Hand-over after the visit to the engine-parts distributor.

They need a replacement mechanical fuel pump for a 1970s four-cylinder petrol engine with a carburettor. It is driven by an arm that rides on an eccentric of the camshaft. They want 20,000 a year.

**What it fits**
- Two M8 studs, 44 mm apart, either side of an opening in a flat engine face.
- With the eccentric at its low point, it meets the arm 83 mm inside that face and 61 mm above the line through the studs. It pushes back toward the pump, 15 degrees upward, and moves the arm 8.5 mm there.
- Hoses of 8 mm bore. The tank hose comes in at about 45 degrees, away from the engine. The carburettor hose runs along the engine's wall.

**What it must do**
- Fuel pressure of 20 to 27 kPa over the whole stroke, set by the carburettor's needle. It must hold that with the needle shut and the engine running, and nobody adjusts it in service.
- At least 0.5 L/min at idle, 400 strokes a minute, without strong pulses.
- Pull at least 20 kPa below atmosphere when dry, to prime from the tank.
- Follow the eccentric up to 3,000 strokes a minute.
- Mechanics test it by working the arm by hand: no more than 60 N where the eccentric meets it.
- Stand 150 N at the same place without a lasting bend.

**Where it lives**
- Petrol on one side, engine oil on the other, up to 110 °C.
- Oil must stay out of the fuel side. If the pump starts to leak inside, fuel must show outside.
- The fuel side is leak-tested at 36 kPa.

**Size and mass**
- At most 0.45 kg.
- It ships complete in a carton of 150 x 150 x 250 mm, any way round.

Processes and suppliers are open.

**Design reasoning**

**What the carburettor and the cam ask for**

The hard requirement is pressure. The needle may stay shut for minutes while the cam keeps working, so pressure must not depend on the cam's force. Delivery is easy: 0.5 L/min at 400 strokes is 1.25 mL a stroke. Dry suction asks for more, because air expands in whatever space is left above the diaphragm.

The arm has two load cases: running, and 150 N of abuse at the cam face.

**Letting a spring set the pressure**

A piston with a 4 mm stroke would need a bore near 49 mm for the same volume, with a seal sliding in petrol. A diaphragm has no sliding seal on the fuel side.

If the cam pushed the diaphragm up, a shut needle would meet its full force, and a relief valve would be needed. So the cam only pulls the diaphragm down, and a spring alone pushes it up. The arm ends in two prongs that press on a collar at the rod's lower end. When trapped fuel holds the diaphragm down, the prongs rise beside the 5 mm rod, 2 mm clear on each side. A two-piece arm with a lost-motion joint would do the same with another piece and another wearing joint.

**Stroke and diaphragm**

The cam face's middle works 94 mm from the pivot and the rod about 44 mm, so 8.5 mm of cam movement gives 8.5 x 44 / 94 = 4 mm at the rod. I take the effective diameter as 49 mm, an estimate between the plates' rims and the clamped edge. That is 1,890 mm², or 7.5 mL a stroke.

About 18 mL stays above the diaphragm at the top. The ideal dry suction is 101 x 7.5 / 25.5 = 30 kPa. Half the stroke would give only about 17 kPa, so suction sets the stroke, not delivery.

The diaphragm is nitrile rubber on 0.3 mm cloth, 1.15 mm thick in the fold and 1.5 mm at its clamped rim. Steel plates of 0.8 and 1.2 mm hold its middle.

**Two springs with separate jobs**

The pressure window over 1,890 mm² is 38 to 51 N. The diaphragm spring has 1.7 mm wire, a 25.3 mm mean diameter and three active coils: 81,500 x 1.7⁴ / (8 x 25.3³ x 3) = 1.75 N/mm. It is 41.5 mm long when free and works between 18.3 and 14.3 mm, so it gives 41 to 48 N.

The return spring lies 19 mm above the pivot and keeps the arm on the cam even when the rod is held down. At full stroke it gives 111 N x 19 mm = 2.1 N m. I estimate the arm's inertia at 1.4 N m at 3,000 strokes a minute.

The arm rests against the housing's roof when the pump is off the engine. The working stroke begins 0.5 mm below that, and a post stops the rod 1.2 mm beyond its end, before either spring is solid.

**An arm stiff enough to be pressed from sheet**

A flat strip 13 mm wide and 2 mm thick would see 150 x 94 / 8.7 = 1,600 MPa at the pivot. The same sheet folded into a channel 13 mm wide, and about 17 mm deep at its waist 23 mm outside the pivot, sees about 55 MPa there. It is case-hardening steel 16MnCr5, blanked, pressed, reamed, hardened and then ground on the cam face.

The prongs have round noses that roll on the collar and keep the push within 1 mm of the rod's axis. The 6 mm pivot pin is hardened too.

**Valves and pulses**

Both valves are alike and face opposite ways. A nitrile disc covers six 2.5 mm ports in a brass seat, 29 mm² in all. At 1 mm of lift the disc's edge opens 42 mm², so the ports, not the lift, limit the valve. A light stainless spring shuts each disc.

Above the valves, a wall parts the inlet room from the outlet room. A rubber sheet closes both, with air trapped above it in the cap to soften the pulses. The cap's rib presses the sheet on that wall. One cap screw is 8 degrees out of step, because a square pattern would also let the rib sit crosswise.

**Keeping oil and petrol apart**

A seal with two lips grips the rod, the lower lip toward the oil and the upper one toward the petrol. A lip facing the oil alone would be a poor barrier to petrol going the other way, and a torn diaphragm could feed the sump and start a fire. Grease in the groove between the lips keeps the upper one from running dry. The diaphragm spring holds the seal down through a nylon retainer, whose 7 mm hub also guides the rod. The spring room breathes through a 3 mm hole near its floor, and fuel from a torn diaphragm runs out there.

**Making it at 20,000 a year**

- **Castings:** the lever body, valve body and cap are die-cast aluminium A380. The volume carries the dies, and zinc would weigh more than twice as much. Draft is mostly 1.5 to 3 degrees; joint faces carry 0.5 mm for milling. Slides form the lever body's dish and arm pocket.
- **Headed pieces:** rod, pin, valve stems and spring button, with steps that need no undercut.
- **Sheet pieces:** plates, collar and valve seats are stamped, with holes wider than the sheet is thick.
- **Rubber and nylon:** diaphragm and oil seal are compression moulded (the seal's upper lip stretches off its core), the retainer is injection moulded, and flat rubber is cut on a steel-rule die.
- **Fittings:** turned nuts and beads are brazed to bent steel tube and plated. The beads are separate here; a tube end former would shape them in the pipe and save a piece.
- **Bought:** ten M5 x 14 screws, their lock washers and two 1.2 mm arm spacers.

**Order of assembly**

1. Rivet the valves, lay their gaskets in the valve body, and stake the valves in. Screw in the brazed fittings with sealant.
2. Rivet the plates and diaphragm on the rod. Thread on spring, retainer and greased seal from below, the seal over a tapered sleeve on the rod's tail, so that the upper lip can't catch on the shoulder and turn under. Take the sleeve off, then rivet the collar.
3. Lower this unit into the lever body and place the return spring.
4. Press the rod to its stop and slide the arm in over the collar. Add the spacers, press in the pin and stake both ends.
5. Fit the valve body with six screws, the arm held at full stroke. Fit sheet and cap with four.

**Check against the brief**

- **Pressure, 20 to 27 kPa:** missed in part. With the diaphragm low it is 48 N / 1,890 mm² = 25 kPa. Constant area flatters the top of the stroke, where I expect only 17 to 20 kPa. The diaphragm spring must be softer and, for each mm² of the smaller diaphragm that the hand force calls for, give at least 20 / 17 = 1.18 times the present force at the top and at most 27 / 25 = 1.08 times at the bottom. A smaller diaphragm's area changes more, in proportion, over the same stroke, so its fold and spring must be matched by measuring the pressure from top to bottom.
- **Shut needle, no adjustment:** met; the prongs leave the collar.
- **Delivery:** met on swept volume, 3 L/min at idle against 0.5, and still 1.7 L/min with a 37 mm diaphragm. Flow and pulses are to be tested.
- **Dry suction:** to be tested; I expect about 22 kPa after valve and leakage losses.
- **3,000 strokes a minute:** to be tested; the spring has 1.5 times the estimated inertia.
- **Hand force:** met with the inlet open, (50 x 45 + 118 x 19) / 94 = 48 N at the middle of the cam face, with the rod on its stop. Missed with a thumb over the inlet to test suction: the rod's full 5.7 mm stretches the air from 17 to 27.8 mL, which without leakage draws 101 x 10.8 / 27.8 = 39 kPa and adds 74 x 45 / 94 = 35 N. The diaphragm must shrink to 37 mm effective, for (26 + 35) x (37 / 49)² + 24 = 59 N with the new spring, so close that it must be measured; smaller valves must cut the space above it to 10 mL, to keep the suction.
- **150 N on the arm:** met at the middle of the face, with about 165 MPa in the neck 11 mm below it, where the hardened steel yields above 600 MPa. With the load at the extreme tip it would be near 510 MPa, which relies on the hardened core.
- **Studs, cam and hoses:** met, with two 9 mm holes 44 mm apart, a cam face that slopes 15 degrees and stands less than 1 mm proud of the eccentric's low point, and 8 mm pipes, the inlet bent 45 degrees and the outlet ending along the wall. The stud nuts take a spanner, not a socket.
- **Oil, heat and visible leaks:** to be tested, also with a torn diaphragm, when the seal's upper lip must keep petrol out of the sump.
- **36 kPa leak test:** to be tested. The cap sees only about 80 N, shared by four screws.
- **Mass:** missed, about 0.56 kg against 0.45. The castings can shrink with the diaphragm; the rest of the 0.11 kg must come off their walls and the arm, with strength worked out again. The model that follows lacks the softer spring, the smaller diaphragm with its valves and the weight saving, and all three hold up its release.
- **Carton:** met. The pump is 187 mm long and about 133 mm square when turned about its length.
- **20,000 a year:** met by the processes chosen. The valve gaskets are only 1.5 mm wide, so their die needs ring knives.

The staked pin means that the diaphragm can't be changed in service. I accept that for a replacement pump.

design.py (build123d, millimetres) builds the pieces and their assembly, and ends with product, the parts list, where each made piece names the folder of its shop programs.

FILE: design.py
"""Mechanical diaphragm fuel pump, worked by an eccentric on the engine's camshaft."""
from math import asin, cos, degrees, hypot, radians, sin, sqrt, tan

from build123d import *

# The pull rod is the z axis, and z = 0 is the lever body's diaphragm face. A third number at a corner is its radius.

STOCK = 0.5  # on cast faces that are machined
DRAFT, RIB_DRAFT, CORE_DRAFT, BOSS_DRAFT = 1.5, 2, 2.6, 3
SHEET_T, SHEET_GAP = 1.5, 1.25  # diaphragm and damper sheet, free and clamped

# Screws; five of the six in the flange run right through it
SCREW_D, SCREW_PITCH, SCREW_L, CLEAR_D, TAP_DRILL, WASHER_T = 5, 0.8, 14, 5.5, 4.2, 1.2
FLANGE_R, FLANGE_PCD, FLANGE_SEAT = 41.5, 74, 5.2
CAP_R, CAP_PCD, CAP_TURN, CAP_SEAT = 32, 54, 52, 35
CAP_KEY = 8  # one far screw is out of step, so the cap fits only with its divider on the body's
CAP_ANGLES = [CAP_TURN + a for a in (0, 90 - CAP_KEY, 180, 270)]
THREAD_DEPTH, DRILL_DEPTH = 9.4, 10.7
FLANGE_SCREWS = [(FLANGE_PCD / 2 * cos(radians(a)), FLANGE_PCD / 2 * sin(radians(a))) for a in range(0, 360, 60)]
CAP_SCREWS = [(CAP_PCD / 2 * cos(radians(a)), CAP_PCD / 2 * sin(radians(a))) for a in CAP_ANGLES]

# Rocker arm
PIN_X, PIN_Z, PIN_D, PIN_FIT, PIN_CROWN, PIN_PROUD = -44.5, -38, 6, 0.02, 4, 0.5
ARM_W, ARM_T, ARM_BEND, ARM_PLAY, CAM_FACE_STOCK = 13, 2, 1.5, 0.1, 0.1
ARM_BORE = PIN_D + PIN_FIT + ARM_PLAY
SPACER_D, SPACER_BORE, SPACER_T = 12, 6.1, 1.2  # DIN 988 S 6 x 12: one on each side centres the arm in its pocket
FORK_X, FORK_Z, FORK_ROOT, FORK_TOP = 5, -35.5, -15, -30  # the cheeks run on as prongs, clear of the rod
NOSE_X, NOSE_R, NOSE_TURN = -1, 12, 30  # their noses swing through the pin's level, so they roll on the collar
WEB = [(21, 0), (20, 14), (21, 0), (25, -14), (92, -58), (50, -17), (48, 0)]  # fork to tip: (length, 0) or (radius, turn)
HUMP, WAIST, BOW, NECK, TIP = (-50.5, -14.3), (-67.3, -25.8), (-103, -10.8), (-131, 24.6), (-140.7, 60)  # along the cheeks' edge
HUMP_X, SPRING_WALL_X, SPRING_Z = -47.5, -26, -19  # the return spring lies between the hump and the pocket's back wall
BUTTON_D, BUTTON_T, NUB = 11.6, 1.5, [(3.3, 0, 0.3), (2.9, 2.5, 0.8), (0, 2.5)]  # a nub enters each end of the spring
BUTTON = [(0, -BUTTON_T), (4.2, -BUTTON_T, 0.4), (4.4, 0), (BUTTON_D / 2, 0, 0.3), (BUTTON_D / 2, BUTTON_T, 0.3), *[(r, z + BUTTON_T, *rest) for r, z, *rest in NUB]]
ROOF = [(x, -25.2 - x * tan(radians(DRAFT))) for x in (HUMP_X, SPRING_WALL_X, FORK_ROOT, FORK_X)]  # the cheeks rest against it
TRIM_PLAY = 0.06  # on the cheeks' sheared edges
CHEEK = [(x, z - TRIM_PLAY) for x, z in ROOF]
LASH, STROKE, OVERRUN = 0.5, 4, 1.2  # at the rod: the cam's stroke keeps clear of both stops
TRAVEL = LASH + STROKE + OVERRUN

# Pull rod and what it carries
ROD_D, ROD_FLANGE_D, ROD_FLANGE_T = 5, 10, 2
SPIGOT_D, SPIGOT_GRIP = 6.5, 0.3  # the upper plate is riveted down on its shoulder; the diaphragm is stretched over it
TOP_TAIL_D, TOP_RIVET, LOW_TAIL_D, LOW_RIVET = 4, (6.5, 1.4), 3.5, (5.4, 1.2)  # rivet heads: across, high
RIVET_PLAY = 0.1
COLLAR_D, COLLAR_T = 15, 2
LOWER_T, UPPER_T, PLATE_BEND, RISE = 0.8, 1.2, 2.2, 3  # at rest the diaphragm's middle stands RISE above its rim
LOWER_PLATE = [(0, 0), (5.8, 0), (8.4, -1.4), (11, 0), (20.7, 0), (20.7, -3)]  # middle of the sheet; the rib centres the spring
UPPER_PLATE = [(0, 0), (21.5, 0), (21.5, 2.8)]
DIAPHRAGM = [(0, RISE), (21.3, RISE), (26.5, 0), (43, 0)]  # its underside: a dish that turns through as the rod goes down, with little slack
FOLD_T, FOLD_R, TAB_X, TAB_W = 1.15, 4, -49, 10  # 50 Shore A and thin, so that the fold adds little to the spring's force
CLOTH_T = 0.3  # nylon weave, bonded into the dry side from the rod to the rim
MIDDLE_PAD = [(0, SHEET_T), (ROD_FLANGE_D / 2, SHEET_T), (5.4, SHEET_GAP), (18.4, SHEET_GAP), (19.2, FOLD_T)]  # radius, thickness: squeezed only over the rod's flange
RIM_PAD = [(DIAPHRAGM[-1][0], SHEET_T), (30.5, SHEET_T), (29.3, FOLD_T)]
SEAL_T, SEAL_RIDGE, SEAL_SQUEEZE, SEAL_R, LIP_R = 1.5, 0.3, 0.2, 16, ROD_D / 2 - 0.2  # 50 Shore A: the spring's load flattens the ridge
SEAL = [(SEAL_R, 0), (SEAL_R, SEAL_T), (8.5, SEAL_T, 2), (4, -1.4, 0.5), (3.2, 0.6), (LIP_R, 0.6), (LIP_R, -0.2), (2.9, -2.1, 1), (LIP_R, -4), (LIP_R, -6), (3.8, -6), (4, -3.1, 1), (9, 0, 1),
        (13.8, 0), (14.1, -SEAL_RIDGE), (14.7, -SEAL_RIDGE), (15, 0)]  # the lower lip points at the oil, the upper one at the petrol
RETAINER_R, RETAINER_T, GUIDE_R, GUIDE_L = 16.1, 1.8, ROD_D / 2 + 0.1, 7  # its hub guides the rod, its rib centres the spring
RETAINER = [(GUIDE_R + 0.05, 0), (RETAINER_R, 0), (RETAINER_R - 0.05, RETAINER_T, 0.3), (11.5, RETAINER_T, 0.3), (11.3, 3.3, 0.4), (10.3, 3.3, 0.4),
            (10.1, RETAINER_T, 0.5), (4.6, RETAINER_T, 0.8), (4.3, GUIDE_L, 0.5), (GUIDE_R, GUIDE_L, 0.5)]
COLLAR_Z = FORK_Z - COLLAR_T
ROD_END = COLLAR_Z - LOW_RIVET[1]
PLATES_Z = (RISE - LOWER_T, RISE + SHEET_GAP + UPPER_T)

# Lever body
FACE_X, BACK_X, SKIRT_X = -53.5, -38, -44.7  # engine flange: its face, and its back at the ears and below them
STUD_Y, STUD_Z, STUD_HOLE, EAR_R = 22, -26.5, 9, 9  # for the engine's two M8 studs
WALL_Y, RIB_Y, PAD_Y = 9.5, 16.5, 27.5
LEDGE_Z, FLOOR_Z, POST_Z = -20, -47.5, ROD_END - TRAVEL
DISH = [(0, STOCK), (FLANGE_R, STOCK), (FLANGE_R, -6, 1), (31, -6.6, 1), (20, -22, 0.8), (15.3, -22.5, 0.8), (13.4, -49.2, 1), (0, -49.7)]
ROOM = [(0, STOCK), (30.2, STOCK), (28.8, -1.5, 2), (28.6, -5.9, 3), (20.7, -16.8, 1), (SEAL_R + 0.4, -16.9, 0.5), (SEAL_R + 0.2, LEDGE_Z),
        (12.8, LEDGE_Z, 0.5), (11, FLOOR_Z, 2), (3.2, FLOOR_Z, 1), (2.5, POST_Z, 0.5), (0, POST_Z)]
POCKET = [(FACE_X - STOCK, -7), (-42.5, -7.3), (-41.5, -12.7, 1.5), (SPRING_WALL_X, -13.1, 0.8), (*ROOF[1], 0.5), ROOF[-1],
          (FORK_X, -44.8), (FACE_X - STOCK, -48.7)]
MOUTH_W, MOUTH_H, MOUTH_R, MOUTH_Z, POCKET_END = 16.5, 39.8, 5, -28.6, -6  # leaves a gasket face 4.2 wide or more; where the slide ends
EAR = [(RIB_Y + 0.3, -9), (RIB_Y + 0.3, -12.7), (36, -25.3, EAR_R)]
FLANGE_FRONT = [(0, -0.5), *EAR, (0, -61.5, 13), *[(-y, *rest) for y, *rest in EAR[::-1]]]
FLANGE_SIDE = [(-58, -5.2), (-46.5, -0.9), (BACK_X, -0.6), (BACK_X, -44), (SKIRT_X, -44), (SKIRT_X, -60), (-58, -60)]
HOUSING = [(-48, -10), (0, -10), (0, -47.3), (-48, -51.6)]
KEEL, KEEL_Y = [(-48, -49), (-9, -46), (-9, -49.4), (-48, -56.2)], 1.5
SCREW_WEB, SCREW_WEB_Y = [(-42, -4), (-25, -4), (-25, -11), (-42, -11)], 5.5  # holds the blind screw hole
UPPER_RIB = [(-42, -9.1), (-15, -9.1), (-15, -12), (-42, -12)]
STEP, STEP_Y = [(-26, -11), (-15, -11), (-15, -15.6), (-26, -15.6)], 14
LOWER_RIB = [(-42, -40), (-5, -41.7), (-5, -44.3), (-42, -45.2)]
LOWER_RIB_PLAN = [(-42, 19), (-5, 9.8), (-5, -9.8), (-42, -19)]
SPINE, SPINE_Y = [(0, -5), (33.6, -5), (21.2, -22.8), (16.1, -23.1), (14, -48.8), (0, -48.8)], 1.2
GUSSET = [(-19.6, -21), (19.6, -21), (19.6, -22.5), (14, -28.5), (-14, -28.5), (-19.6, -22.5)]
PAD, PAD_Z = (11, 13, 2), -39.2  # round the pin: wide, high, corner
PIN_DENT = [(0, 0), (3.7, 0), (3.2, -0.4), (0, -0.4)]  # a ring punch closes each mouth of the bore over the pin's dome
PIN_LIP = [(2.55, -0.4), (3.2, -0.4), (3.2, -0.85), (PIN_D / 2, -0.85)]
RING_AT, RING = (-25.3, -24.2), [(0, 0), (9.2, 0), (8.8, 3, 0.5), (7.7, 3, 0.5), (4.7, 1), (0, 1)]
VENT_Z, VENT_D, VENT_DEPTH, VENT_BOSS, VENT_Y = -15, 3, 9, (7.5, 5.2), 27.5
LUG_X, LUG_Z, LUG_R = 28.7, -15.7, 2.3
EJECTOR_R, EJECTORS = 3.1, [(-46.3, STUD_Z, STUD_Y + EAR_R + 0.3), (0, -33.5, 15), (-44.2, -8.5, 14)]  # x, z, face
CORE, CORE_DEPTH = [(13, -32, 2.5), (13, -22.7, 5), (17.8, -18.4, 2), (9, -13, 3)], 13  # widens the mouth to lighten the ears

# Valve body and cap
DRUM_R, TOP_Z = 29.2, 30.25
CEILING_Z, DECK_Z = 11, 15
CAP_Z = TOP_Z + SHEET_GAP
DRUM = [(0, SHEET_GAP - STOCK), (FLANGE_R, SHEET_GAP - STOCK), (FLANGE_R, 4, 0.8), (30.2, 4.8, 1), (30.2, 17, 1), (DRUM_R, 18.5, 1), (DRUM_R, 28, 0.6),
        (CAP_R, 28.4, 0.5), (CAP_R, TOP_Z + STOCK), (0, TOP_Z + STOCK)]
PUMP_ROOM = [(0, SHEET_GAP - STOCK), (30, SHEET_GAP - STOCK), (27.7, 3.2, 2), (27.2, CEILING_Z, 1.2), (0, CEILING_Z)]
CHAMBER_R, DIVIDER_W, LAND_R = 26.9, 3, 6.2  # LAND_R: the joint face round each cap screw
COLUMN_CORE_AT, COLUMN_CORE = 23.7, (4.4, 7)  # lightens each column from below
COLUMN_R, COLUMN_BLEND, SCREW_SEAT_D = 4.8, 2.5, 8.8
PORT_Y, PORT_Z, BOSS_R, BOSS_NECK, BOSS_RIB = 33, 19.5, 10.5, 11.5, 2.2
PORT_D, PORT_PITCH, PORT_DRILL, PORT_DEPTH = 9.728, 0.907, 8.6, 10  # ISO 7-1 Rp1/8
CAP_RISE, CAP_WALL, RECESS_R = 11, 2.1, 5.4
DOME = [(0, CAP_Z - STOCK), (CAP_R, CAP_Z - STOCK), (CAP_R - 0.2, 34.3, 0.6), (28.9, 34.4, 0.6), (28.5, CAP_Z + CAP_RISE, 3.5), (0, CAP_Z + CAP_RISE)]
STOP_D, STOP_HOLE = 7.8, 8  # bosses round the cap's screws pass through the sheet and set its squeeze
DAMPER_D = 68.5

# Check valves, built on the seat's back
VALVE_Y, VALVE_D, VALVE_PLAY, SEAT_T = 13, 24, 0.2, 1  # either face of the seat lies on the pocket's shoulder
SEAT_PORTS, SEAT_PORT_D, SEAT_PCD = 6, 2.5, 8.8
GASKET_D, GASKET_T, GASKET_GAP, THROAT_D = 22, 1, 0.8, 16  # in a recess inside that shoulder
GASKET_BORE = 19  # squeezed and swollen by petrol, it stays outside the throat, clear of the outlet disc
DISC_D, DISC_BORE, DISC_T, LIFT = 13.5, 4.3, 1, 1
STEM_TAIL_D, STEM_RIVET, STEM_D, STEM_STOP_D, STEM_HEAD_D, STEM_HEAD_T, STEM_HEAD_Z = 3, (4.6, 1), 4, 6, 9, 1, 5.7
STAKES, STAKE_ARC, STAKE_IN, STAKE_H = 4, 20, 0.8, 0.8  # lugs over each seat, clear of the web between the pockets
VALVE_Z = CEILING_Z + STAKE_H
SHOULDER_Z = VALVE_Z + SEAT_T
POCKET_Z = SHOULDER_Z + GASKET_GAP

# Hose fittings
HEX_AF, HEX_T, SHANK_L, NUT_BORE, SOCKET_DEPTH, RELIEF_D, RELIEF_W = 14, 5, 8, 6, 4, 8.4, 1.5  # the hexagon stands off by the relief, so the pipe can be aimed
TAPER, GAUGE_L = 1 / 16, 4  # ISO 7-1 R1/8, with its full 6.5 of thread in the port
HEX_CHAMFER, NUT_LEAD, NUT_TURN = 30, 0.7, -8
PIPE_D, PIPE_BORE, PIPE_ROOT, PIPE_BEND_R, BRAZE_PLAY = 8, 6.4, 4.5, 15, 0.1  # for 8 mm fuel hose
BEAD, BEAD_LAP = [(4.3, 0), (4.8, 3, 5), (3.8, 7.5)], 3.5
INLET_PIPE = [(45, 24.5)]  # bend, leg
OUTLET_PIPE, OUTLET_TURN = [(75, 17), (-75, 17.5)], 7  # it ends along the engine's wall

# Springs: wire, outside, active coils, free length, fitted length
RETAINER_Z = LEDGE_Z + SEAL_RIDGE + SEAL_T - SEAL_SQUEEZE
MAIN_SPRING = (1.7, 27, 3, 41.5, PLATES_Z[0] - RETAINER_Z - RETAINER_T)
RETURN_SPRING = (1.6, 10.4, 7, 26, SPRING_WALL_X - HUMP_X - BUTTON_T)  # 1.5 x the arm's inertia at 3,000 strokes a minute
VALVE_SPRING = (0.3, 7.2, 3, 4.6, STEM_HEAD_Z - SEAT_T - DISC_T)  # opens at 2 kPa

UP = (Align.CENTER, Align.CENTER, Align.MIN)
DOWN = (Align.CENTER, Align.CENTER, Align.MAX)


def outline(corners):
    """A polygon, rounded where a corner has a radius."""
    with BuildSketch() as shape:
        Polygon(*[c[:2] for c in corners], align=None)
        for x, y, radius in (c for c in corners if len(c) == 3):
            fillet(shape.vertices().sort_by_distance((x, y, 0))[0], radius)
    return shape.sketch


def revolved(corners, arc=360):
    """A half section turned about z."""
    with BuildPart() as part:
        with BuildSketch(Plane.XZ):
            add(outline(corners))
        revolve(axis=Axis.Z, revolution_arc=arc)
    return part.part


def slab(corners, half, draft=DRAFT):
    """A side view, drawn out to both sides of the parting plane y = 0."""
    with BuildPart() as part:
        with BuildSketch(Plane.XZ):
            add(outline(corners))
        extrude(amount=half, both=True, taper=draft)
    return part.part


def dished(middle, thickness, bend):
    """A round piece of even thickness, from the middle line of its half section."""
    with BuildPart() as part:
        with BuildSketch(Plane.XZ):
            with BuildLine():
                FilletPolyline(*middle, radius=bend)
            trace(line_width=thickness)
        revolve(axis=Axis.Z)
    return part.part


def ring(outside, bore, height):
    with BuildPart() as part:
        with BuildSketch():
            Circle(outside / 2)
            Circle(bore / 2, mode=Mode.SUBTRACT)
        extrude(amount=height)
    return part.part


def core_pin(d, depth):
    """A drafted pin that goes down from z = 0."""
    return revolved([(0, 0), (d / 2, 0), (d / 2 - depth * sin(radians(CORE_DRAFT)), -depth, 0.8), (0, -depth)])


def tapped_hole():
    """A blind M5 hole that goes down from z = 0."""
    r = TAP_DRILL / 2
    return revolved([(0, 0), (SCREW_D / 2, 0), (SCREW_D / 2, -THREAD_DEPTH), (r, -THREAD_DEPTH), (r, -DRILL_DEPTH), (0, -DRILL_DEPTH - 0.36 * r)])


def lever_cores():
    """What the two slides form: the dish with the tower's bore, and the arm's pocket with the spring's nub."""
    face = Plane.YZ.offset(FACE_X - STOCK)
    with BuildPart() as top:
        add(revolved(ROOM))
        with Locations((*FLANGE_SCREWS[3], STOCK)):
            add(core_pin(TAP_DRILL - 0.5, THREAD_DEPTH))
    with BuildPart() as side:
        with BuildSketch(face), Locations((0, MOUTH_Z)):
            RectangleRounded(MOUTH_W, MOUTH_H, MOUTH_R)
        extrude(amount=POCKET_END - FACE_X, taper=DRAFT)
        add(slab(POCKET, MOUTH_W, 0), mode=Mode.INTERSECT)
        with Locations(Location((SPRING_WALL_X, 0, SPRING_Z), (0, -90, 0))):
            add(revolved([(0, -1), (NUB[0][0] + 0.5, -1), (NUB[0][0] + 0.5, 0), *NUB]), mode=Mode.SUBTRACT)
        with BuildSketch(face):
            add(outline([*CORE, *[(-y, *rest) for y, *rest in CORE[::-1]]]))
        cored = extrude(amount=CORE_DEPTH, taper=BOSS_DRAFT, mode=Mode.PRIVATE)
        add(cored.fillet(1, cored.edges().group_by(Axis.X)[-1]))
        with Locations(*[Location((FACE_X - STOCK, y, STUD_Z), (0, -90, 0)) for y in (STUD_Y, -STUD_Y)]):
            add(core_pin(STUD_HOLE - 0.5, BACK_X - FACE_X - 1.5))
    return top.part, side.part


def lever_outside():
    with BuildPart() as flange:
        with BuildSketch(Plane.YZ.offset(FACE_X - STOCK)):
            add(outline(FLANGE_FRONT))
        extrude(amount=BACK_X - FACE_X + 2)
        add(slab(FLANGE_SIDE, STUD_Y + EAR_R + 2), mode=Mode.INTERSECT)
    with BuildPart() as lower_rib:
        with BuildSketch():
            add(outline(LOWER_RIB_PLAN))
        extrude(amount=FLOOR_Z)
        add(slab(LOWER_RIB, PAD_Y, RIB_DRAFT), mode=Mode.INTERSECT)
    with BuildPart() as marks:  # ring boss and ejector pads
        with Locations(Location((RING_AT[0], 0.5 - WALL_Y, RING_AT[1]), (90, 0, 0))):
            add(revolved(RING))
        with Locations(*[Location((x, -y, z), (90, 0, 0)) for x, z, y in EJECTORS]):
            Cylinder(EJECTOR_R, 4, rotation=(0, 0, 30), align=DOWN)
    with BuildPart() as body:
        add(revolved(DISH))
        add([slab(HOUSING, WALL_Y, RIB_DRAFT), flange.part, slab(SCREW_WEB, SCREW_WEB_Y, RIB_DRAFT), slab(STEP, STEP_Y, RIB_DRAFT)])
        add([lower_rib.part, slab(UPPER_RIB, RIB_Y), slab(KEEL, KEEL_Y), slab(SPINE, SPINE_Y)])
        with BuildSketch(Plane.XZ):  # pads round the pin
            with Locations((PIN_X, PAD_Z)):
                RectangleRounded(*PAD)
        extrude(amount=PAD_Y, both=True, taper=RIB_DRAFT)
        with BuildSketch(Plane.YZ):
            add(outline(GUSSET))
        extrude(amount=KEEL_Y, both=True)
        with BuildSketch(Plane.XZ.offset(VENT_Y)):  # the vent's boss, and the blind lug on the spine
            with Locations((0, VENT_Z + 0.5)):
                SlotOverall(*VENT_BOSS, rotation=90)
        extrude(amount=-VENT_DEPTH, taper=-BOSS_DRAFT)
        with Locations(Location((LUG_X, 0, LUG_Z), (0, 90, 0))):
            Cone(LUG_R + 0.5, LUG_R, VENT_DEPTH, align=DOWN)
        add([marks.part, marks.part.mirror(Plane.XZ)])
        with Locations(*[Location((PIN_X, side * PAD_Y, PIN_Z), (-90 * side, 0, 0)) for side in (-1, 1)]):
            add(core_pin(PIN_D - 0.6, PAD_Y - MOUTH_W / 2 - 2), mode=Mode.SUBTRACT)
    return body.part


def lever_machined():
    with BuildPart() as body:
        add(lever_outside())
        for core in lever_cores():
            add(core, mode=Mode.SUBTRACT)
        split(bisect_by=Plane.XY, keep=Keep.BOTTOM)
        split(bisect_by=Plane.YZ.offset(FACE_X))
        with Locations(*FLANGE_SCREWS):
            add(tapped_hole(), mode=Mode.SUBTRACT)
        with Locations(*[Location((FACE_X, y, STUD_Z), (0, 90, 0)) for y in (STUD_Y, -STUD_Y)]):
            Cylinder(STUD_HOLE / 2, BACK_X - FACE_X, align=UP, mode=Mode.SUBTRACT)
        with Locations(Location((PIN_X, 0, PIN_Z), (90, 0, 0))):
            Cylinder(PIN_D / 2, 2 * PAD_Y + 6, mode=Mode.SUBTRACT)
        with Locations(Location((0, -VENT_Y, VENT_Z), (90, 0, 0))):
            Cylinder(VENT_D / 2, VENT_DEPTH, align=DOWN, mode=Mode.SUBTRACT)
    return body.part


def make_lever_body():
    with BuildPart() as body:
        add(lever_machined())
        with Locations(*[Location((PIN_X, side * PAD_Y, PIN_Z), (-90 * side, 0, 0)) for side in (-1, 1)]):
            add(revolved(PIN_DENT), mode=Mode.SUBTRACT)
            add(revolved(PIN_LIP))
    return body.part

def twin_rooms(depth, column, way):
    """The inlet and outlet sides, cored up or down from z = 0 between the divider and the screw columns."""
    lean = depth * sin(radians(CORE_DRAFT))
    with BuildPart() as rooms:
        add(revolved([(0, 0), (CHAMBER_R, 0), (CHAMBER_R - lean, way * depth), (0, way * depth)]))
        with BuildSketch(Plane.YZ):
            add(outline([(-DIVIDER_W / 2, 0), (DIVIDER_W / 2, 0), (DIVIDER_W / 2 + lean, way * depth), (-DIVIDER_W / 2 - lean, way * depth)]))
        extrude(amount=CAP_R, both=True, mode=Mode.SUBTRACT)
        with Locations(*CAP_SCREWS):
            add(revolved([(0, 0), (column, 0), (column + lean, way * depth), (0, way * depth)]), mode=Mode.SUBTRACT)
        fillet([e for e in rooms.edges() if abs(e.center().Z) > 0.1], 1)
    return rooms.part

def valve_cores():
    """What the die's halves form: the two chambers from above, the pumping chamber and valve pockets from below."""
    with BuildPart() as upper:
        with Locations((0, 0, TOP_Z + STOCK)):
            add(twin_rooms(TOP_Z + STOCK - DECK_Z, LAND_R, -1))
        with Locations(*[(x, y, TOP_Z + STOCK) for x, y in CAP_SCREWS]):
            add(core_pin(TAP_DRILL - 0.5, THREAD_DEPTH))
    with BuildPart() as lower:
        add(revolved(PUMP_ROOM))
        with Locations(*[Rot(0, 0, a) * Location((COLUMN_CORE_AT, 0, CEILING_Z - 1), (180, 0, 0)) for a in CAP_ANGLES]):
            add(core_pin(*COLUMN_CORE))
        r, throat, ledge = GASKET_D / 2, THROAT_D / 2, POCKET_Z - 0.3
        with Locations((0, VALVE_Y), (0, -VALVE_Y)):
            add(revolved([(0, CEILING_Z), (r + 0.5, CEILING_Z), (r - 0.6, ledge, 0.8), (throat, ledge), (throat - 0.15, DECK_Z), (0, DECK_Z)]))
    return upper.part, lower.part


def valve_outside():
    with BuildPart() as body:
        add(revolved(DRUM))
        with BuildSketch(Plane.XY.offset(SHEET_GAP)) as columns:  # blended into the drum along the slides
            Circle(DRUM_R - 0.3)
            for x, y in CAP_SCREWS:
                SlotArc(Edge.make_line((x, y), (1.07 * x, 0.4 * y)), 2 * COLUMN_R)
            fillet([v for v in columns.vertices() if hypot(v.X, v.Y) < DRUM_R - 0.29 and abs(v.Y) > 1], COLUMN_BLEND)
        extrude(amount=TOP_Z - SHEET_GAP)
        with BuildSketch(Plane.XY.offset(SHEET_GAP)):  # screw seats
            for x, y in FLANGE_SCREWS:
                SlotArc(Edge.make_line((x, y), (x, y / 2) if abs(y) > 1 else (x / 2, 0)), SCREW_SEAT_D)
        extrude(amount=FLANGE_SEAT - SHEET_GAP)
        for side in (-1, 1):  # port bosses
            with BuildSketch(Plane.XZ.offset(side * PORT_Y)):
                with Locations((0, PORT_Z)):
                    Circle(BOSS_R)
                    Rectangle(BOSS_NECK, TOP_Z + STOCK - PORT_Z, align=UP[1:])
                    Rectangle(BOSS_RIB, PORT_Z - 3, align=DOWN[1:])
            extrude(amount=side * (CHAMBER_R - PORT_Y - 2), taper=-BOSS_DRAFT)
            with Locations(Location((0, side * PORT_Y, PORT_Z), (-90 * side, 0, 0))):
                add(core_pin(PORT_DRILL - 0.5, PORT_Y - CHAMBER_R - 1), mode=Mode.SUBTRACT)
        split(bisect_by=Plane.XY.offset(TOP_Z + STOCK), keep=Keep.BOTTOM)
    return body.part


def valve_machined():
    with BuildPart() as body:
        add(valve_outside())
        for core in valve_cores():
            add(core, mode=Mode.SUBTRACT)
        split(bisect_by=Plane.XY.offset(SHEET_GAP))
        split(bisect_by=Plane.XY.offset(TOP_Z), keep=Keep.BOTTOM)
        with Locations((0, VALVE_Y), (0, -VALVE_Y)):
            Cylinder(VALVE_D / 2, SHOULDER_Z, align=UP, mode=Mode.SUBTRACT)
            Cylinder(GASKET_D / 2, POCKET_Z, align=UP, mode=Mode.SUBTRACT)
        with Locations(*FLANGE_SCREWS):
            Cylinder(CLEAR_D / 2, FLANGE_SEAT, align=UP, mode=Mode.SUBTRACT)
        with Locations(*[(x, y, TOP_Z) for x, y in CAP_SCREWS]):
            add(tapped_hole(), mode=Mode.SUBTRACT)
        with Locations(*[Location((0, side * PORT_Y, PORT_Z), (-90 * side, 0, 0)) for side in (-1, 1)]):
            Cylinder(PORT_D / 2, PORT_DEPTH, align=DOWN, mode=Mode.SUBTRACT)
    return body.part


def make_valve_body():
    r = VALVE_D / 2
    lug = [(r - STAKE_IN, CEILING_Z), (r + 0.2, CEILING_Z), (r + 0.2, VALVE_Z), (r - STAKE_IN, VALVE_Z)]
    dent = [(r + 0.4, CEILING_Z), (r + 1.6, CEILING_Z), (r + 0.4, CEILING_Z + 1)]
    with BuildPart() as body:
        add(valve_machined())
        with Locations((0, VALVE_Y), (0, -VALVE_Y)), PolarLocations(0, STAKES, 180 / STAKES - STAKE_ARC / 2):
            add(revolved(lug, STAKE_ARC))
            add(revolved(dent, STAKE_ARC), mode=Mode.SUBTRACT)
    return body.part


def cap_core():
    """The two air rooms of the damper, and the screw holes."""
    with BuildPart() as core:
        with Locations((0, 0, CAP_Z - STOCK)):
            add(twin_rooms(CAP_RISE - CAP_WALL + STOCK, RECESS_R + CAP_WALL, 1))
        with Locations(*[(x, y, TOP_Z - STOCK) for x, y in CAP_SCREWS]):
            Cone(CLEAR_D / 2 + 0.2, CLEAR_D / 2, CAP_SEAT - TOP_Z + STOCK, align=UP)
    return core.part


def cap_outside():
    with BuildPart() as cap:
        add(revolved(DOME))
        with BuildSketch(Plane.XY.offset(CAP_SEAT)):  # screw recesses
            for x, y in CAP_SCREWS:
                SlotArc(Edge.make_line((x, y), (1.3 * x, 1.3 * y)), 2 * RECESS_R)
        extrude(amount=CAP_RISE, taper=-BOSS_DRAFT, mode=Mode.SUBTRACT)
        with Locations(*[(x, y, CAP_SEAT) for x, y in CAP_SCREWS]):
            Cone(COLUMN_R - 0.1, COLUMN_R - 0.2, 1.5, align=DOWN)
    return cap.part


def make_cap():
    with BuildPart() as cap:
        add(cap_outside())
        split(bisect_by=Plane.XY.offset(CAP_Z))
        with Locations(*[(x, y, TOP_Z) for x, y in CAP_SCREWS]):
            Cylinder(STOP_D / 2, SHEET_GAP, align=UP)
        add(cap_core(), mode=Mode.SUBTRACT)
    return cap.part


def web_line(inset=0, beyond=0):
    """The arm's back from fork to tip, or a line inset from it; it may run on beyond both ends."""
    with BuildLine() as line:
        at, way = Vector(FORK_X + beyond, FORK_Z - ARM_BEND - ARM_T + inset), Vector(-1, 0)
        for k, (size, turn) in enumerate(WEB):
            if turn:
                edge = JernArc(at, way, size + (inset if turn > 0 else -inset), turn)
            else:
                edge = Line(at, at + way * (size + beyond * (k in (0, len(WEB) - 1))))
            at, way = edge @ 1, edge % 1
    return line.wire()


def channel(inset, beyond=0):
    """The solid that fills the arm's outside (inset 0) or its inside (inset ARM_T)."""
    web = web_line(inset, beyond)
    fork, tip = web @ 0, web @ 1
    corner = tip + ARM_W * (web % 1).rotate(Axis.Z, -90)
    with BuildPart() as part:
        with BuildSketch(Plane.XZ):
            with BuildLine():
                add(web)
                Polyline(tip, corner, (fork.X, corner.Y), fork)
            make_face()
        extrude(amount=ARM_W / 2 - inset, both=True)
        back = [e for e in part.edges() if abs(e.center().Y) > 1 and web.distance_to(((e @ 0.5).X, (e @ 0.5).Z, 0)) < 0.01]
        fillet(back, ARM_BEND + ARM_T - inset)
    return part.part


def cam_face():
    """The ground flat on the tip, on which the eccentric runs."""
    tip, way = web_line(CAM_FACE_STOCK) @ 1, web_line() % 1
    return Plane((tip.X, 0, tip.Y), z_dir=(-way.Y, 0, way.X))


def make_rocker_arm():
    with BuildPart() as arm:
        add(channel(0))
        add(channel(ARM_T, 1), mode=Mode.SUBTRACT)
        with BuildSketch(Plane.XZ) as trim:  # the cheeks' edge
            crest = (HUMP_X, HUMP[1])
            with BuildLine():
                Polyline(WAIST, HUMP, crest, CHEEK[0], CHEEK[2], (FORK_X + 1, FORK_TOP), (FORK_X + 1, 90), (TIP[0], 90), TIP, NECK)
                ThreePointArc(NECK, BOW, WAIST)
            make_face()
            for corner, radius in ((HUMP, 3), (crest, 1), (WAIST, 2), (NECK, 10), (CHEEK[0], 1), (CHEEK[2], 3)):
                fillet(trim.vertices().sort_by_distance((*corner, 0))[0], radius)
        extrude(amount=ARM_W, both=True, mode=Mode.SUBTRACT)
        with BuildSketch(Plane.XZ) as fork:  # the web is cut away under the prongs
            with BuildLine():
                nose = CenterArc((NOSE_X, FORK_Z + NOSE_R), NOSE_R - TRIM_PLAY, -90 - NOSE_TURN, 2 * NOSE_TURN + 10)
                root = (FORK_ROOT, (nose @ 0).Y)
                Polyline(nose @ 0, root, (FORK_ROOT, FLOOR_Z), ((nose @ 1).X, FLOOR_Z), nose @ 1)
            make_face()
            fillet(fork.vertices().sort_by_distance((*root, 0))[0], 1.5)
        extrude(amount=ARM_W, both=True, mode=Mode.SUBTRACT)
        with Locations(Location((PIN_X, 0, PIN_Z), (90, 0, 0))):
            Cylinder(ARM_BORE / 2, 2 * ARM_W, mode=Mode.SUBTRACT)
        split(bisect_by=cam_face(), keep=Keep.BOTTOM)
    return arm.part


def make_spring_button():  # the return spring's seat, welded across the cheeks
    return revolved(BUTTON)


def make_arm_spacer():
    return ring(SPACER_D, SPACER_BORE, SPACER_T)


def make_pivot_pin():
    r, end = (PIN_D + PIN_FIT) / 2, PAD_Y + PIN_PROUD
    with BuildPart() as pin:
        with BuildSketch(Plane.XZ):
            with BuildLine():
                dome = TangentArc((0, end), (r, end - PIN_CROWN + sqrt(PIN_CROWN**2 - r**2)), tangent=(1, 0))
                Polyline(dome @ 1, (r, 0), (0, 0), dome @ 0)
            make_face()
        revolve(axis=Axis.Z)
        mirror(about=Plane.XY)
    return pin.part


def rivet_head(head, z, way):
    """Corners of a head that is set on the face at z, from its rim to the axis."""
    return [(head[0] / 2, z), (head[0] / 2, z + way * head[1], 0.6 * head[1]), (0, z + way * head[1])]


def rod_section(low_end, top_end):
    flange, shoulder = PLATES_Z[0] - ROD_FLANGE_T, PLATES_Z[1] - UPPER_T
    return [*low_end[::-1], (LOW_TAIL_D / 2, FORK_Z), (ROD_D / 2, FORK_Z, 0.2), (ROD_D / 2, flange, 0.4), (ROD_FLANGE_D / 2, flange, 0.5),
            (ROD_FLANGE_D / 2, PLATES_Z[0], 0.3), (SPIGOT_D / 2, PLATES_Z[0]), (SPIGOT_D / 2, shoulder, 0.2), (TOP_TAIL_D / 2, shoulder), *top_end]


def make_pull_rod():
    return revolved(rod_section([(LOW_TAIL_D / 2, COLLAR_Z), *rivet_head(LOW_RIVET, COLLAR_Z, -1)],
                                [(TOP_TAIL_D / 2, PLATES_Z[1]), *rivet_head(TOP_RIVET, PLATES_Z[1], 1)]))


def make_rod_collar():
    return ring(COLLAR_D, LOW_TAIL_D + RIVET_PLAY, COLLAR_T)


def pressing(middle, thickness, bend, bore):
    """A drawn round piece with a hole in its middle."""
    with BuildPart() as part:
        add(dished(middle, thickness, bend))
        Hole(bore / 2)
    return part.part


def make_lower_plate():
    return pressing(LOWER_PLATE, LOWER_T, PLATE_BEND, SPIGOT_D + RIVET_PLAY)


def make_upper_plate():
    return pressing(UPPER_PLATE, UPPER_T, PLATE_BEND, TOP_TAIL_D + RIVET_PLAY)


def make_seal_retainer():
    return revolved(RETAINER)


def make_oil_seal():
    return revolved(SEAL)


def diaphragm_sheet(thickness, tab, pads=()):
    """So much of the diaphragm, from its underside up."""
    with BuildPart() as sheet:
        with BuildSketch(Plane.XZ):
            with BuildLine():
                FilletPolyline(*DIAPHRAGM, radius=FOLD_R)
                offset(amount=thickness, side=Side.LEFT)
            make_face()
        revolve(axis=Axis.Z)
        for pad, z in pads:
            add(revolved([*[(r, z + t) for r, t in pad], (pad[-1][0], z), (pad[0][0], z)]))
        Hole((SPIGOT_D - SPIGOT_GRIP) / 2)
        with BuildSketch():
            SlotArc(Edge.make_line((TAB_X + TAB_W / 2, 0), (-FLANGE_PCD / 2, 0)), TAB_W)
        extrude(amount=tab)
        with Locations(*FLANGE_SCREWS):
            Hole(CLEAR_D / 2)
    return sheet.part


def diaphragm_outside():
    return diaphragm_sheet(FOLD_T, SHEET_T, [(MIDDLE_PAD, RISE), (RIM_PAD, 0)])


def make_diaphragm_cloth():
    return diaphragm_sheet(CLOTH_T, CLOTH_T)


def make_diaphragm():
    with BuildPart() as rubber:
        add(diaphragm_outside())
        add(make_diaphragm_cloth(), mode=Mode.SUBTRACT)
    return rubber.part


def make_damper_sheet():
    with BuildPart() as sheet:
        Cylinder(DAMPER_D / 2, SHEET_T, align=UP)
        with Locations(*CAP_SCREWS):
            Hole(STOP_HOLE / 2)
    return sheet.part


def make_valve_seat():
    with BuildPart() as seat:
        add(ring(VALVE_D - VALVE_PLAY, STEM_TAIL_D + RIVET_PLAY, SEAT_T))
        with PolarLocations(SEAT_PCD / 2, SEAT_PORTS):
            Hole(SEAT_PORT_D / 2)
    return seat.part


def stem_section(tail):
    stop, top = SEAT_T + DISC_T + LIFT, STEM_HEAD_Z + STEM_HEAD_T
    return [*tail[::-1], (STEM_TAIL_D / 2, SEAT_T), (STEM_D / 2, SEAT_T), (STEM_D / 2, stop, 0.1), (STEM_STOP_D / 2, stop, 0.2),
            (STEM_STOP_D / 2, STEM_HEAD_Z, 0.2), (STEM_HEAD_D / 2, STEM_HEAD_Z, 0.3), (STEM_HEAD_D / 2, top, 0.5), (0, top)]


def make_valve_stem():
    return revolved(stem_section([(STEM_TAIL_D / 2, 0), *rivet_head(STEM_RIVET, 0, -1)]))


def make_valve_disc():
    return ring(DISC_D, DISC_BORE, DISC_T)


def make_valve_gasket():
    return ring(GASKET_D, GASKET_BORE, GASKET_T)


def taper_d(length):
    """The pipe thread's outside, this far from its small end."""
    return PORT_D + TAPER * (length - GAUGE_L)


def make_port_nut():
    small, large = taper_d(NUT_LEAD) / 2, taper_d(SHANK_L - RELIEF_W) / 2
    with BuildPart() as nut:
        with BuildSketch(Plane.XY.offset(-SHANK_L)):
            RegularPolygon(HEX_AF / 2, 6, major_radius=False)
        extrude(amount=SHANK_L + HEX_T)
        add(revolved([(0, -SHANK_L), (small - NUT_LEAD, -SHANK_L), (small, NUT_LEAD - SHANK_L), (large, -RELIEF_W), (RELIEF_D / 2, -RELIEF_W), (RELIEF_D / 2, 0), (HEX_AF, 0),
                      (HEX_AF, HEX_T - HEX_AF / 2 * tan(radians(HEX_CHAMFER))), (HEX_AF / 2, HEX_T), (0, HEX_T)]), mode=Mode.INTERSECT)
        with Locations((0, 0, HEX_T)):
            CounterBoreHole(NUT_BORE / 2, (PIPE_D + BRAZE_PLAY) / 2, SOCKET_DEPTH)
    return nut.part


def pipe_path(bends):
    """Straight out of the nut's socket, then bent toward +x, or back from it."""
    with BuildLine() as path:
        leg = Line((0, 0), (0, PIPE_ROOT))
        for angle, length in bends:
            bend = JernArc(leg @ 1, leg % 1, PIPE_BEND_R, -angle)
            leg = Line(bend @ 1, bend @ 1 + length * (bend % 1))
    return Plane.XZ * path.wire()


def pipe_end(bends):
    return Location(pipe_path(bends) @ 1, (0, sum(angle for angle, _ in bends), 0))


def pipe(bends):
    with BuildPart() as part:
        with BuildSketch():
            Circle(PIPE_D / 2)
            Circle(PIPE_BORE / 2, mode=Mode.SUBTRACT)
        sweep(path=pipe_path(bends))
    return part.part


def make_hose_bead():
    socket = (PIPE_D + BRAZE_PLAY) / 2
    return revolved([*BEAD, (PIPE_BORE / 2, BEAD[-1][1]), (PIPE_BORE / 2, BEAD_LAP), (socket, BEAD_LAP), (socket, 0)])


def make_inlet_pipe():
    return pipe(INLET_PIPE)


def make_outlet_pipe():
    return pipe(OUTLET_PIPE)


def spring(wire, outside, coils, free, fitted):
    return ring(outside, outside - 2 * wire, fitted)


def make_diaphragm_spring():
    return spring(*MAIN_SPRING)


def make_return_spring():
    return spring(*RETURN_SPRING)


def make_valve_spring():
    return spring(*VALVE_SPRING)


def make_screw():  # ISO 7045 M5
    r = SCREW_D / 2
    with BuildPart() as screw:
        add(revolved([(0, -SCREW_L), (r - 0.6, -SCREW_L), (r, 0.6 - SCREW_L), (r, 0), (4.75, 0, 0.4), (4.75, 3.2, 1.8), (1.5, 3.7), (0, 3.7)]))
        with BuildSketch(Plane.XY.offset(3.7)):
            Rectangle(4.8, 1.2)
            Rectangle(1.2, 4.8)
        extrude(amount=-2.2, taper=10, mode=Mode.SUBTRACT)
    return screw.part


def make_lock_washer():  # DIN 127 M5, pressed flat
    with BuildPart() as washer:
        add(ring(9.2, 5.1, WASHER_T))
        Box(5, 0.4, 2 * WASHER_T, align=(Align.MIN, Align.CENTER, Align.CENTER), mode=Mode.SUBTRACT)
    return washer.part


if __name__ == "__main__":
    BASE = 56.5  # the diaphragm face above the floor

    def at(x=0, y=0, z=0):
        return [x, y, z + BASE]

    def on_axis(z=0):
        return Location(at(z=z))

    INLET_Z, OUTLET_Z, HEX_Y = SHOULDER_Z, VALVE_Z, PORT_Y + RELIEF_W
    valves = [Location(at(0, -VALVE_Y, INLET_Z), (180, 0, 0)), Location(at(0, VALVE_Y, OUTLET_Z))]
    ports = [Location(at(0, -HEX_Y, PORT_Z), (90, 0, 0)), Location(at(0, HEX_Y, PORT_Z), (-90, 0, 180 + OUTLET_TURN))]
    seats = [Location(at(x, y, FLANGE_SEAT)) for x, y in FLANGE_SCREWS] + [Location(at(x, y, CAP_SEAT)) for x, y in CAP_SCREWS]

    socket = Pos(0, 0, HEX_T - SOCKET_DEPTH)
    pipe_ends = [port * socket * pipe_end(bends) for port, bends in zip(ports, (INLET_PIPE, OUTLET_PIPE))]
    screw, washer, nut, bead, spacer = make_screw(), make_lock_washer(), make_port_nut(), make_hose_bead(), make_arm_spacer()
    seat, stem, disc, gasket, valve_spring = make_valve_seat(), make_valve_stem(), make_valve_disc(), make_valve_gasket(), make_valve_spring()

    assembly = Compound(children=[
        on_axis() * make_lever_body(),  # Lever body-1
        on_axis() * make_valve_body(),  # Valve body-1
        on_axis() * make_cap(),  # Cap-1
        on_axis() * make_rocker_arm(),  # Rocker arm-1
        Location(at(HUMP_X, 0, SPRING_Z), (0, 90, 0)) * make_spring_button(),  # Spring button-1
        *[Location(at(PIN_X, side * (ARM_W + ARM_PLAY) / 2, PIN_Z), (-90 * side, 0, 0)) * spacer for side in (-1, 1)],  # Arm spacer
        Location(at(PIN_X, 0, PIN_Z), (90, 0, 0)) * make_pivot_pin(),  # Pivot pin-1
        on_axis() * make_pull_rod(),  # Pull rod-1
        on_axis(COLLAR_Z) * make_rod_collar(),  # Rod collar-1
        on_axis(PLATES_Z[0] + LOWER_T / 2) * make_lower_plate(),  # Lower plate-1
        on_axis(PLATES_Z[1] - UPPER_T / 2) * make_upper_plate(),  # Upper plate-1
        on_axis() * make_diaphragm(),  # Diaphragm-1
        on_axis() * make_diaphragm_cloth(),  # Diaphragm cloth-1
        on_axis(RETAINER_Z + RETAINER_T) * make_diaphragm_spring(),  # Diaphragm spring-1
        on_axis(RETAINER_Z) * make_seal_retainer(),  # Seal retainer-1
        on_axis(RETAINER_Z - SEAL_T) * make_oil_seal(),  # Oil seal-1
        Location(at(SPRING_WALL_X, 0, SPRING_Z), (0, -90, 0)) * make_return_spring(),  # Return spring-1
        on_axis(TOP_Z + (SHEET_GAP - SHEET_T) / 2) * make_damper_sheet(),  # Damper sheet-1
        *[Location(at(0, y, POCKET_Z - GASKET_T)) * gasket for y in (-VALVE_Y, VALVE_Y)],  # Valve gasket
        *[place * seat for place in valves],  # Valve seat
        *[place * stem for place in valves],  # Valve stem
        *[place * Pos(0, 0, SEAT_T) * disc for place in valves],  # Valve disc
        *[place * Pos(0, 0, SEAT_T + DISC_T) * valve_spring for place in valves],  # Valve spring
        *[place * Rot(0, 0, NUT_TURN) * nut for place in ports],  # Port nut
        ports[0] * socket * make_inlet_pipe(),  # Inlet pipe-1
        ports[1] * socket * make_outlet_pipe(),  # Outlet pipe-1
        *[end * Pos(0, 0, -BEAD_LAP) * bead for end in pipe_ends],  # Hose bead
        *[place * washer for place in seats],  # Lock washer
        *[place * Pos(0, 0, WASHER_T) * screw for place in seats],  # Screw
    ])

    def made(name, material, finish, **more):
        return {name: {"folder": name.lower().replace(" ", "_"), "material": material, "finish": finish, **more}}

    def thread(male, d, pitch, start, end):
        return {"male": male, "d": d, "pitch": pitch, "from": start, "to": end}

    def put(names, way=None, travel=30):
        step = {"put": [names] if isinstance(names, str) else names}
        return {**step, "from": way, "travel": travel} if way else step

    def fitting_group(side, k, out):
        along = list(Plane(pipe_ends[k - 1]).z_dir)
        return {"group": f"{side} fitting", "steps": [put(f"Port nut-{k}"), put(f"{side} pipe-1", out, 10), put(f"Hose bead-{k}", along, 10)]}

    def valve_group(name, k, tail):
        return {"group": name, "steps": [put(f"Valve stem-{k}"), *[put(f"Valve {p}-{k}", tail, 15) for p in ("spring", "disc", "seat")]]}

    def swing(drop):
        """The arm's turn that takes the fork's nose down so far."""
        height = FORK_Z + NOSE_R - PIN_Z
        reach = hypot(NOSE_X - PIN_X, height)
        return round(degrees(asin(height / reach) - asin((height - drop) / reach)), 2)

    ABOVE, BELOW, ENGINE = [0, 0, 1], [0, 0, -1], [-1, 0, 0]
    ALLOY, GREY, NBR, BLACK = "aluminium A380", "cast aluminium", "rubber NBR", "black rubber"
    CASE_STEEL = "case-hardening steel 16MnCr5"  # formed soft; in these thin sections the core quenches to about 40 HRC
    YELLOW = "brass"
    inside = [list(end.position) for end in pipe_ends]

    product = {
        "name": "Mechanical fuel pump",
        "yearly": 20000,
        "part_of": "petrol engine",
        "stands": False,
        "mounted": ["Lever body-1"],
        "pieces": {
            **made("Lever body", ALLOY, GREY, set=True, threads=[thread(False, SCREW_D, SCREW_PITCH, [x, y, 0], [x, y, -THREAD_DEPTH]) for x, y in FLANGE_SCREWS]),
            **made("Valve body", ALLOY, GREY, set=True, threads=[thread(False, SCREW_D, SCREW_PITCH, [x, y, TOP_Z], [x, y, TOP_Z - THREAD_DEPTH]) for x, y in CAP_SCREWS]
                   + [thread(False, PORT_D, PORT_PITCH, [0, s * PORT_Y, PORT_Z], [0, s * CHAMBER_R, PORT_Z]) for s in (-1, 1)]),
            **made("Cap", ALLOY, GREY),
            **made("Rocker arm", CASE_STEEL, "steel"),
            **made("Spring button", "cold-heading steel C10C", "steel"),
            **made("Pivot pin", CASE_STEEL, "steel"),
            **made("Pull rod", "cold-heading steel C10C", "zinc steel", set=True),
            **made("Rod collar", "steel DC01", "steel"),
            **made("Lower plate", "steel DC01", "zinc steel"),
            **made("Upper plate", "steel DC01", "zinc steel"),
            **made("Diaphragm", NBR, BLACK),
            **made("Diaphragm cloth", "fabric", "grey fabric"),
            **made("Diaphragm spring", "spring steel", "zinc steel"),
            **made("Seal retainer", "PA6", "black plastic"),
            **made("Oil seal", NBR, BLACK),
            **made("Return spring", "spring steel", "steel"),
            **made("Damper sheet", NBR, BLACK),
            **made("Valve gasket", NBR, BLACK),
            **made("Valve seat", "brass C260", "brass"),
            **made("Valve stem", "brass C260", "brass", set=True),
            **made("Valve disc", NBR, BLACK),
            **made("Valve spring", "stainless steel 304", "stainless steel"),
            **made("Port nut", "mild steel S235", YELLOW, threads=[thread(True, PORT_D, PORT_PITCH, [0, 0, -RELIEF_W], [0, 0, -SHANK_L])]),
            **made("Inlet pipe", "structural steel S355", YELLOW),
            **made("Outlet pipe", "structural steel S355", YELLOW),
            **made("Hose bead", "mild steel S235", YELLOW),
            "Arm spacer": {"bought": f"support washer DIN 988 S {PIN_D}x{SPACER_D}x{SPACER_T}", "material": "spring steel", "finish": "steel", "grams": 0.8},
            "Lock washer": {"bought": "spring lock washer DIN 127 M5", "material": "spring steel", "finish": "zinc steel", "grams": 0.4},
            "Screw": {"bought": f"ISO7045 M{SCREW_D}x{SCREW_L}", "material": "bolt steel 23MnB4", "finish": YELLOW},
        },
        "bodies": {
            "frame": ["Lever body-1"],
            "arm": ["Rocker arm-1", "Spring button-1"],
            "rod": ["Pull rod-1", "Rod collar-1", "Lower plate-1", "Upper plate-1"],
            "inlet disc": ["Valve disc-1"],
            "outlet disc": ["Valve disc-2"],
        },
        "joins": [
            *[["Lever body-1", "Pivot pin-1", how] for how in ("press", "stake")],
            *[["Pull rod-1", piece, "stake"] for piece in ("Rod collar-1", "Upper plate-1")],
            *[[f"Valve stem-{k}", f"Valve seat-{k}", "stake"] for k in (1, 2)],
            *[["Valve body-1", f"Valve seat-{k}", "stake"] for k in (1, 2)],
            ["Spring button-1", "Rocker arm-1", "weld"],
            ["Diaphragm-1", "Diaphragm cloth-1", "overmould"],
            *[[f"Port nut-{k}", "Valve body-1", "glue"] for k in (1, 2)],  # wedged in the taper thread, and locked by fuel-proof sealant
            ["Oil seal-1", "Lever body-1", "rests"],  # held down by the diaphragm spring, not by its weight
            ["Seal retainer-1", "Oil seal-1", "rests"],  # likewise
            *[[f"{side} pipe-1", f"Port nut-{k}", "braze"] for k, side in ((1, "Inlet"), (2, "Outlet"))],
            *[[f"{side} pipe-1", f"Hose bead-{k}", "braze"] for k, side in ((1, "Inlet"), (2, "Outlet"))],
        ],
        "joints": [
            {"name": "rock", "type": "hinge", "on": "frame", "moves": "arm", "at": at(PIN_X, 0, PIN_Z), "axis": [0, 1, 0], "range": [0, swing(TRAVEL)]},
            {"name": "stroke", "type": "slide", "on": "frame", "moves": "rod", "at": at(z=RETAINER_Z + GUIDE_L / 2), "axis": BELOW, "range": [0, TRAVEL]},
            {"name": "inlet", "type": "slide", "on": "frame", "moves": "inlet disc", "at": at(0, -VALVE_Y, INLET_Z), "axis": BELOW, "range": [0, LIFT], "holds_by": "load"},
            {"name": "outlet", "type": "slide", "on": "frame", "moves": "outlet disc", "at": at(0, VALVE_Y, OUTLET_Z), "axis": ABOVE, "range": [0, LIFT], "holds_by": "load"},
        ],
        "followers": [{"joint": "stroke", "between": ["Rod collar-1", "Rocker arm-1"], "toward": -1}],
        "stops": [
            {"joint": "rock", "at": 0, "between": ["Rocker arm-1", "Lever body-1"]},
            {"joint": "stroke", "at": TRAVEL, "between": ["Pull rod-1", "Lever body-1"]},
            *[{"joint": joint, "at": lift, "between": [f"Valve disc-{k}", f"Valve {piece}-{k}"]}
              for k, joint in ((1, "inlet"), (2, "outlet")) for lift, piece in ((0, "seat"), (LIFT, "stem"))],
        ],
        "spec": {
            "grams": 450,
            "mates": [["Lever body-1", f"holes {2 * STUD_Y}"]],
            "work": [{"drive": "rock", "by": "motor", "out": "stroke", "travel": TRAVEL}],
            "loads": [{"in": "Valve body-1", "bar": 0.36}, {"joint": "rock", "newtons": 150}],
            "flows": [{"of": "petrol", "bar": 0.27, "in": inside[0], "out": inside[1], "bore": 4,
                       "open": {"inlet": LIFT, "outlet": LIFT}, "shut": {"inlet": 0, "outlet": 0}}],
        },
        "slings": [[layer, "frame", "rod"] for layer in ("Diaphragm-1", "Diaphragm cloth-1")],  # clamped at rim and middle; the fold rolls
        "springs": [
            {"copy": "Diaphragm spring-1", "from": ["frame", at(z=RETAINER_Z + RETAINER_T)], "to": ["rod", at(z=PLATES_Z[0])]},
            {"copy": "Return spring-1", "from": ["frame", at(SPRING_WALL_X, 0, SPRING_Z)], "to": ["arm", at(HUMP_X + BUTTON_T, 0, SPRING_Z)]},
            {"copy": "Valve spring-1", "from": ["frame", at(0, -VALVE_Y, INLET_Z - STEM_HEAD_Z)], "to": ["inlet disc", at(0, -VALVE_Y, INLET_Z - SEAT_T - DISC_T)]},
            {"copy": "Valve spring-2", "from": ["frame", at(0, VALVE_Y, OUTLET_Z + STEM_HEAD_Z)], "to": ["outlet disc", at(0, VALVE_Y, OUTLET_Z + SEAT_T + DISC_T)]},
        ],
        "order": [
            fitting_group("Inlet", 1, [0, -1, 0]),
            fitting_group("Outlet", 2, [0, 1, 0]),
            valve_group("inlet valve", 1, ABOVE),
            valve_group("outlet valve", 2, BELOW),
            {"group": "head", "steps": [
                put("Valve body-1"), put(["Valve gasket-1", "Valve gasket-2"], BELOW), put("@inlet valve", BELOW), put("@outlet valve", BELOW),
                put("@Inlet fitting", [0, -1, 0]), put("@Outlet fitting", [0, 1, 0])]},
            {"group": "diaphragm", "steps": [put("Diaphragm cloth-1"), {"put": ["Diaphragm-1"], "in_place": "poured"}]},  # moulded round it
            {"group": "diaphragm unit", "steps": [
                put("Pull rod-1"), *[put(piece, ABOVE) for piece in ("Lower plate-1", "@diaphragm", "Upper plate-1")],
                *[put(f"{piece}-1", BELOW, 50) for piece in ("Diaphragm spring", "Seal retainer", "Oil seal", "Rod collar")]]},
            {"group": "lever", "steps": [put("Rocker arm-1"), put("Spring button-1", [1, 0, 0], 10)]},
            put("Lever body-1"),
            put("@diaphragm unit", ABOVE, 50),
            put("Return spring-1", ENGINE, 35),
            put("@lever", ENGINE, 70),  # with the upper plate pressed down to the rod's stop, the prongs pass over the collar
            put(["Arm spacer-1", "Arm spacer-2"], ENGINE, 20),  # a tapered drift lines them up ahead of the pin
            put("Pivot pin-1", [0, -1, 0], 65),
            put("@head", ABOVE),
            put([f"Lock washer-{k}" for k in range(1, 7)], ABOVE, 40),
            put([f"Screw-{k}" for k in range(1, 7)], ABOVE, 45),  # crosswise to 3 N m, with the arm held at full stroke
            put("Damper sheet-1", ABOVE),
            put("Cap-1", ABOVE),
            put([f"Lock washer-{k}" for k in range(7, 11)], ABOVE),
            put([f"Screw-{k}" for k in range(7, 11)], ABOVE),  # to 3 N m, down on the cap's bosses
        ],
        "show": [
            {"move": {"inlet": LIFT, "outlet": 0}, "seconds": 0.15},
            {"move": {"rock": swing(LASH + STROKE)}, "seconds": 0.85},
            {"move": {"inlet": 0, "outlet": LIFT}, "seconds": 0.15},
            {"move": {"rock": swing(LASH)}, "seconds": 0.85},
        ] * 3,
    }
